We want a wooden push-along cat for our own toy range, for children from twelve months. They grab it wherever they can and roll it over floors and tables. It should read as a cat at a glance and have a face that looks at the child. We expect to sell about 2,000 a year. It goes in our existing gift box, 160 mm long, 130 mm high and 55 mm wide inside. Please keep it under 200 g, because it will land on toes.

It will be chewed, dropped, leaned on and wiped with a damp cloth, but not soaked. It has to roll freely in a dry heated room in winter and in a damp house in summer. It should clear the floor by at least 5 mm, so that rug edges don't stop it, and stand across a 10 degree slope without falling over.

The toy safety tests matter most. Anything a child can get hold of must stand a 90 N pull, in whatever direction they pull it. The wheels must also take a twist of 0.34 N·m, and the toy must bear 111 N pressed down on its back. Nothing that could come off may fit the 31.7 mm small-parts cylinder. The gap between a wheel and the body must never exceed 5 mm, so no finger gets in. No sharp edges anywhere. How you build it, and who makes what, is up to you.

---

**What a one-year-old does to it**

The child leans on the toy, pulls it sideways by whatever sticks out, and chews it. Three load cases follow:

- 111 N down, possibly all over one axle.
- 90 N on a wheel, either along the axle or at the rim, where it also bends the axle.
- 90 N sideways at the top of the cat, which bends a leg.

Wood is weak across the grain, so the sideways pull decides the thickness of the body. The small-parts rule argues against caps, screws, washers and pegs.

**A flat cat between its wheels**

| Choice | Alternative | Why it loses |
|---|---|---|
| One board cut to a cat's outline, 20 mm thick | 12 mm board | A 90 N sideways pull on the tail puts about 9 MPa across the grain of the hind leg; beech tears at about 7 MPa |
| | 25 mm board | About 205 g, over the limit |
| Wheels outside the body | Wheels in slots in the feet | Even a 25 mm board with 5 mm cheeks leaves a 13.5 mm wheel. With the centre of mass near 49 mm, it tips at about 8° |
| Axle turns with its wheels | Fixed axle, loose wheels, end caps | A cap must be over 31.7 mm across to be safe if it comes off, which hides most of a 44 mm wheel |
| Spacer boss turned on the wheel | Loose washers | A washer for a 12 mm axle becomes a small part once a wheel is off |
| Face cut into the wood | Pegged eyes | Each peg is a small part |

**Wheels large enough to lift the feet**

Each foot reaches 14 mm below its bore, leaving 7.5 mm of wood under a 13 mm hole. The wheels are 44 mm across, so the soles sit 8 mm up, or 7.5 mm once the body settles on its axles. A 33 mm wheel would pass the small-parts rule but leave only 2 mm under the same feet.

The wheel disc is 11 mm thick, with a crowned tread and rounded rims. The toy is 46.5 mm wide overall. The wheelbase is 88 mm.

**A cat with no thin necks**

The grain runs from head to tail, so the back is strong and the upright parts need width. The tail is about 32 mm wide and doubles as a handle. The back is 33 mm deep at its thinnest, above the arch between the legs. With 111 N at mid-span, the stress there is (111 × 88 / 4) / (20 × 33² / 6) = 0.7 MPa.

Both faces have a 3 mm round-over all the way round. The face is 1.5 mm deep, drawn with 1.5 mm lines and two 2.5 mm dots for eyes. It is on one side only.

**Running free in damp wood**

The axle is 12 mm dowel in a 13 mm bore. Damp air may swell the dowel by about 0.21 mm; the rest of the play allows for raised grain, oil and dirt. The push needed is small: with a friction coefficient of 0.35 it is 0.35 × 6 / 22 = 0.095 of the load, or about 0.16 N for the toy alone.

Sideways, the axle's length sets the play. Its ends bottom in flat, 10 mm deep sockets, so 41.5 − 2 × 10 − 20 = 1.5 mm in all, or 0.75 mm a side. Tolerances of 0.1 mm on the axle, 0.1 mm on each socket and 0.2 mm on the board, plus 0.34 mm of board movement, leave 0.66 to 2.34 mm. Some side play remains at both extremes.

The 1.5 mm boss rubs on the body near the axle and keeps the painted wheel face clear. It is 18 mm across, to bear on the wood around the bore.

**Four glue joints that must hold everything**

The sockets are 12.1 mm in diameter and blind, with 2.5 mm of wood left at the outer face. After the chamfers, 9 mm of dowel is glued: π × 12 × 9 = 339 mm².

- 90 N pull: 90 / 339 = 0.27 MPa.
- 0.34 N·m twist: 340 / (339 × 6) = 0.17 MPa.

I allow 3 MPa for PVAc glue in beech. A blind socket traps air and glue, so the axle ends carry fine pressed flutes as vents.

**What each piece is made from**

| Piece | Per toy | Material | Process | What it asks of the shape |
|---|---|---|---|---|
| Body | 1 | Beech, oiled | Routed from planed board, turned over for the second round-over, sanded | One thickness; inside corners of R5 or more, for cutters up to 10 mm; both bores in one set-up, so they are parallel |
| Wheel | 4 | Beech, light blue paint | Turned from rod; sanded and painted with the socket masked | A shape of revolution; socket and tread cut in one chucking, so the wheel runs true |
| Axle | 2 | Beech dowel, bare | Sawn, then faced, chamfered and fluted at each end | Stock diameter, no shoulders, both ends alike |

Beech is hard and close-grained, so it rounds cleanly and resists splintering. At 2,000 toys a year, stock cutters and a lathe do the work without special tooling. Rod puts the wheel's grain along the axle, so the socket wall and dowel meet long grain to long grain, which glues well. The price is a wheel that is weaker across its diameter.

Bought in: beech board, rod and gauged 12 mm dowel, PVAc glue, toy-safe oil and water-based paint. Every order for board and rod, from the first, sets a limit of 0.80 g/cm³.

**Putting it together**

1. Finish the bodies and wheels, and let them dry.
2. Put glue in two sockets, not on the axles, and push an axle home in each.
3. When set, pass each axle through its bore.
4. Glue the other two wheels and push them home. The socket floors set the play, so no shims are needed.
5. Check that both sets spin, leave overnight, then roll every toy and pull-test samples.

**Check against the brief**

| Target | Verdict |
|---|---|
| 2,000 a year | Met: stock materials and general wood machines |
| Box 160 × 130 × 55 mm | Met: 143 × 114 × 46.5 mm |
| Under 200 g | Met with average beech: about 242 cm³ at 0.72 g/cm³ is 174 g. Above about 0.82 g/cm³, which dense beech can reach, it would miss, so board and rod are bought at no more than 0.80 g/cm³: 242 × 0.80 = 194 g. That leaves 6 g for oil, paint and glue, so finished samples must be weighed |
| Floor clearance 5 mm | Met: 7.5 mm |
| 10° side slope | Met: about 20° centred, about 18° with all play taken up downhill |
| 111 N on the back | Met by calculation: all on one axle, 55.5 × 17.75 / 170 = 5.8 MPa, against about 100 MPa for beech |
| 90 N pull, wheel | Straight pull met by calculation. At the rim the axle sees 90 × 20 / 170 = 11 MPa from a straight outward pull, and up to 90 × 40 / 170 = 21 MPa from a slanting one with the axle's other wheel held, against about 100 MPa; this is to be tested. Missed in the socket under that slanting pull: taken as shear along the socket wall, it puts 3600 / (π × 6² × 9) = 3.5 MPa on the glue, against the 3 MPa I allow. For a pull round the rim with the axle's other wheel held, the twist alone is met by calculation: it is 90 × 22 / 339 = 5.8 MPa, against a shear strength of about 14 MPa, and the glue sees 1980 / (339 × 6) = 1.0 MPa. But at the tread's outer edge that pull also bends the held joint, by 90 × 33 / (π × 6² × 9) = 2.9 MPa, or about 3.1 MPa with the twist, so the glue misses here too |
| 90 N pull, tail sideways | Leg: about 3 MPa across the grain just above the rear bore, and 90 × 88.5 / (22.5 × 20² / 6) = 5.3 MPa if the wood beside the bore takes it all, against about 7 MPa; to be tested. Missed if the toy is held by one wheel alone: the axle sees about 90 × 88.5 / 170 = 47 MPa, against about 100 MPa, but the wheel and its glue are overloaded, as worked out below |
| 0.34 N·m twist | Met by calculation: 0.17 MPa in the glue |
| Small parts | Met for a wheel, at 44 mm. A bare axle would fit the cylinder, but comes free only if both its joints fail. The 90 N pulls can overload those joints and split a wheel, so this is missed until both are redrawn. An ear or a piece of wheel split off by a drop would fit too, so this also hangs on the drop tests |
| Finger gap 5 mm | Met by calculation: 2.25 mm centred, 3 mm slid over, 3.6 mm also tilted in the bore. Worst tolerances and a board shrunk in dry air bring it to about 4.5 mm, so samples must be gauged. A 2 mm boss would bring it to about 5.0 mm, with nothing in hand, so the boss is 1.5 mm |
| No sharp edges | Round-overs on body and wheels; the edges of the cut face lines rely on sanding, so samples must be checked |
| Free rolling, dry to damp | Play remains at both extremes; rolling to be tested |
| Drops | To be tested; ears and wheel rims are the places to watch, as their grain can split |
| Chewing, damp cloth | Not shown: suppliers must confirm that oil, paint and glue are safe in the mouth, and a glue grade that stands damp must be named; wiped samples then go to the pull test |
| Reads as a cat, face to the child | Ears and tail make the outline, to be tried on children. The face is missed from the far side, which needs the same lines cut into it |

The pulls with one wheel held set the axle's size. An 8 mm dowel would see 1980 / 100.5 = 20 MPa in twist, against about 14 MPa, and 7965 / 50.3 = 158 MPa in bending, against about 100 MPa. On 12 mm dowel these are 5.8 and 47 MPa. The wheels and their joints still miss, and must be designed afresh and tested. The same bending puts 7965 / (π × 6² × 9) = 7.8 MPa on the glue; to reach 3 MPa would take 9 × 7.8 / 3 = 23 mm of glued dowel, in a wheel 12.5 mm thick. A wheel gripped at one side would also tear beside its socket, at 7965 / (42 × 11² / 6) = 9.4 MPa across the grain, against about 7 MPa. I accept two compromises. The loose bores let the body lean about 3° on its axles. And side play can drift between 0.33 and 1.17 mm a side. One hazard stays open: the top of the tail is about 16 mm behind the rear axle, so even a light press there, about 4 N, lifts the front wheels. The tail must move forward, or the rear axle back, before a child leans on it.

The model that follows doesn't yet have wheels and wheel joints that bear these pulls. No toy should be released until these are redrawn, the tail or the rear axle is moved, and all the tests named above are passed.

design.py (build123d, millimetres) builds the pieces and their assembly, and ends with product, the parts list, where each made piece names the folder of its shop programs. Its other words: bodies: what moves as one, the first standing still; joins: how the copies of a body hold; joints: a tree, each at 0 in the pose drawn; rolls: how it runs on the floor; order: each copy with the way it comes from, and how far; show: about six seconds of the product at work; along: threaded on before the wire is fixed; carries: the load of its use; yearly: how many are made in a year; spec: the ratings, loads, sizes and flows of such a product.

FILE: design.py
"""Wooden push cat: a beech body that rides on two wheel sets."""
from build123d import *


# Wheel
WHEEL_D = 44
WHEEL_T = 11
CROWN = 2  # the tread falls this much to each face
RIM_R = 2
BOSS_D, BOSS_H = 18, 1.5  # keeps the painted face off the body, and fingers out of the gap
SOCKET_D, SOCKET_DEPTH = 12.1, 10  # blind glue seat for 12 mm dowel; its flat floor is the axle's stop
SOCKET_CHAMFER = 0.5  # catches surplus glue

# Body
BODY_T = 20
EDGE_R = 3
WHEELBASE = 88
BORE_D = 13  # running fit on 12 mm dowel
BORE_CHAMFER = 0.5  # leads the axle in and leaves a clean rim for the boss
BORES = [(0, 0), (WHEELBASE, 0)]
FOOT_R = 14  # soles lie this far under the bores
HEAD_X = 15.5  # centre line of ears and face
EAR_X, EAR_Y, EAR_R = 22.5, 84.5, 5
BROW_X, BROW_Y, BROW_R = 10.5, 73.5, 5
TAIL_Y, TAIL_R = 91.5, 16
OUTLINE = [  # corners, clockwise: x and y from the front bore, radius
    (-20.5, -FOOT_R, FOOT_R),  # front paw
    (-0.5, 41.5, 9),  # throat
    (-11, 55, 20),  # cheek
    (HEAD_X - EAR_X, EAR_Y, EAR_R),
    (HEAD_X - BROW_X, BROW_Y, BROW_R),
    (HEAD_X + BROW_X, BROW_Y, BROW_R),
    (HEAD_X + EAR_X, EAR_Y, EAR_R),
    (42, 58, 8),  # nape
    (66, 63, 60),  # back
    (86, 60, 7),  # root of the tail
    (89, TAIL_Y, TAIL_R),
    (124, TAIL_Y, TAIL_R),
    (104, -FOOT_R, FOOT_R),  # hind heel
    (69.5, -FOOT_R, FOOT_R),  # hind paw
    (75.5, 39.5, 8),  # arch between the legs
    (9, -FOOT_R, FOOT_R),  # front heel
]

# Face, cut into the near side; the far side is plain
LINE_W = 1.5
LINE_DEPTH = 1.5
EYE_D, EYE_SPACING, EYE_Y = 2.5, 27, 65
EYES = [(HEAD_X - EYE_SPACING / 2, EYE_Y), (HEAD_X + EYE_SPACING / 2, EYE_Y)]
NOSE = (HEAD_X, 61)
NOSE_L, NOSE_ANGLE = 4.5, 22
MOUTH_R = EYE_SPACING / 4

# Axle
AXLE_D = 12  # stock beech dowel, gauged to fit the sockets
AXLE_CHAMFER = 0.5
SIDE_PLAY = 0.75  # between each boss and the body, with room for the board to swell
BOSS_Y = BODY_T / 2 + SIDE_PLAY
AXLE_L = 2 * (BOSS_Y + SOCKET_DEPTH)  # bottoms in both sockets, and so sets the side play
AXLE_Z = WHEEL_D / 2

PULL = 90  # newtons that any part of a toy must bear


def make_body():
    """Lies on its far side, with the front bore at the origin."""
    with BuildPart() as body:
        with BuildSketch() as outline:
            Polygon(*[(x, y) for x, y, _ in reversed(OUTLINE)], align=None)
            for x, y, radius in OUTLINE:
                fillet(outline.vertices().sort_by_distance((x, y, 0))[0], radius)
        extrude(amount=BODY_T)
        fillet(body.edges().filter_by(Axis.Z, reverse=True), EDGE_R)
        with Locations(*BORES):
            Hole(BORE_D / 2)
        chamfer(body.edges(Select.LAST).filter_by(GeomType.CIRCLE), BORE_CHAMFER)
        with BuildSketch(Plane.XY.offset(BODY_T)):
            with Locations(*EYES):
                Circle(EYE_D / 2)
            with Locations(NOSE):
                for angle in (NOSE_ANGLE, 180 - NOSE_ANGLE):
                    SlotArc(PolarLine((0, 0), NOSE_L, angle), LINE_W)
                for side in (-1, 1):
                    SlotArc(CenterArc((side * MOUTH_R, 0), MOUTH_R, 180, 180), LINE_W)
        extrude(amount=-LINE_DEPTH, mode=Mode.SUBTRACT)
    return body.part


def make_wheel():
    """Axis along z, with the face of the boss at z = 0 and the outer face below."""
    inner, outer = -BOSS_H, -BOSS_H - WHEEL_T
    rim = WHEEL_D / 2 - CROWN
    with BuildPart() as wheel:
        with BuildSketch(Plane.XZ) as section:
            with BuildLine():
                Polyline((rim, outer), (0, outer), (0, 0), (BOSS_D / 2, 0), (BOSS_D / 2 + BOSS_H, inner), (rim, inner))
                ThreePointArc((rim, inner), (WHEEL_D / 2, (inner + outer) / 2), (rim, outer))
            make_face()
            fillet(section.vertices().group_by(Axis.X)[-1], RIM_R)
        revolve(axis=Axis.Z)
        CounterSinkHole(SOCKET_D / 2, SOCKET_D / 2 + SOCKET_CHAMFER, SOCKET_DEPTH, 90)
    return wheel.part


def make_axle():
    """Axis along z, centred on the origin."""
    with BuildPart() as axle:
        Cylinder(AXLE_D / 2, AXLE_L)  # the ends are knurled with flutes that let air and glue out of the sockets; drawn plain
        chamfer(axle.edges().filter_by(GeomType.CIRCLE), AXLE_CHAMFER)
    return axle.part


if __name__ == "__main__":
    body, wheel, axle = make_body(), make_wheel(), make_axle()
    assembly = Compound(children=[
        Location((0, BODY_T / 2, AXLE_Z), (90, 0, 0)) * body,  # Body-1
        Location((0, 0, AXLE_Z), (90, 0, 0)) * axle,  # Axle-1
        Location((WHEELBASE, 0, AXLE_Z), (90, 0, 0)) * axle,  # Axle-2
        Location((0, -BOSS_Y, AXLE_Z), (-90, 0, 0)) * wheel,  # Wheel-1
        Location((0, BOSS_Y, AXLE_Z), (90, 0, 0)) * wheel,  # Wheel-2
        Location((WHEELBASE, -BOSS_Y, AXLE_Z), (-90, 0, 0)) * wheel,  # Wheel-3
        Location((WHEELBASE, BOSS_Y, AXLE_Z), (90, 0, 0)) * wheel,  # Wheel-4
    ])

product = {
    "name": "Wooden push cat",
    "yearly": 2000,
    "pieces": {
        "Body": {"folder": "body", "material": "beech", "finish": "beech"},  # sanded, under clear oil
        "Wheel": {"folder": "wheel", "material": "beech", "finish": "#8ccbee paint"},
        "Axle": {"folder": "axle", "material": "beech", "finish": "beech"},
    },
    "bodies": {
        "cat": ["Body-1"],
        "front wheel set": ["Axle-1", "Wheel-1", "Wheel-2"],
        "rear wheel set": ["Axle-2", "Wheel-3", "Wheel-4"],
    },
    "joins": [
        ["Wheel-1", "Axle-1", "glue"],
        ["Wheel-2", "Axle-1", "glue"],
        ["Wheel-3", "Axle-2", "glue"],
        ["Wheel-4", "Axle-2", "glue"],
    ],
    "joints": [  # each axle also floats by its side play, and the body sinks 0.5 onto it; drawn centred
        {"name": "front axle", "type": "hinge", "on": "cat", "moves": "front wheel set",
         "at": [0, 0, AXLE_Z], "axis": [0, 1, 0]},
        {"name": "rear axle", "type": "hinge", "on": "cat", "moves": "rear wheel set",
         "at": [WHEELBASE, 0, AXLE_Z], "axis": [0, 1, 0]},
    ],
    "rolls": {"along": [-1, 0, 0], "wheels": [["front axle", "Wheel-1"], ["rear axle", "Wheel-3"]]},
    "order": [  # each wheel takes glue in its socket and is pushed home
        {"put": ["Body-1"]},
        {"group": "front", "steps": [{"put": ["Wheel-2"]}, {"put": ["Axle-1"], "from": [0, -1, 0], "travel": 15}]},
        {"group": "rear", "steps": [{"put": ["Wheel-4"]}, {"put": ["Axle-2"], "from": [0, -1, 0], "travel": 15}]},
        {"put": ["@front"], "from": [0, 1, 0], "travel": AXLE_L},
        {"put": ["@rear"], "from": [0, 1, 0], "travel": AXLE_L},
        {"put": ["Wheel-1", "Wheel-3"], "from": [0, -1, 0], "travel": 15},
    ],
    "show": [{"move": {"roll": 150}, "seconds": 3}, {"move": {"roll": 0}, "seconds": 3}],
    "carries": [{"on": ["Body-1"], "newtons": 111}],  # a child leans on it
    "spec": {
        "size": [143, 46.5, 114],
        "grams": 175,
        "loads": [  # pull test for toys: along the axle, at a wheel's rim, and across the tail
            {"on": "Wheel-1", "newtons": PULL, "way": [0, -1, 0]},
            {"on": "Wheel-3", "newtons": PULL, "way": [0, -1, 0], "at": [WHEELBASE, -BOSS_Y - BOSS_H, CROWN]},
            {"on": "Body-1", "newtons": PULL, "way": [0, 1, 0], "at": [WHEELBASE + TAIL_R, -BODY_T / 2, AXLE_Z + TAIL_Y - EDGE_R]},
        ],
    },
}
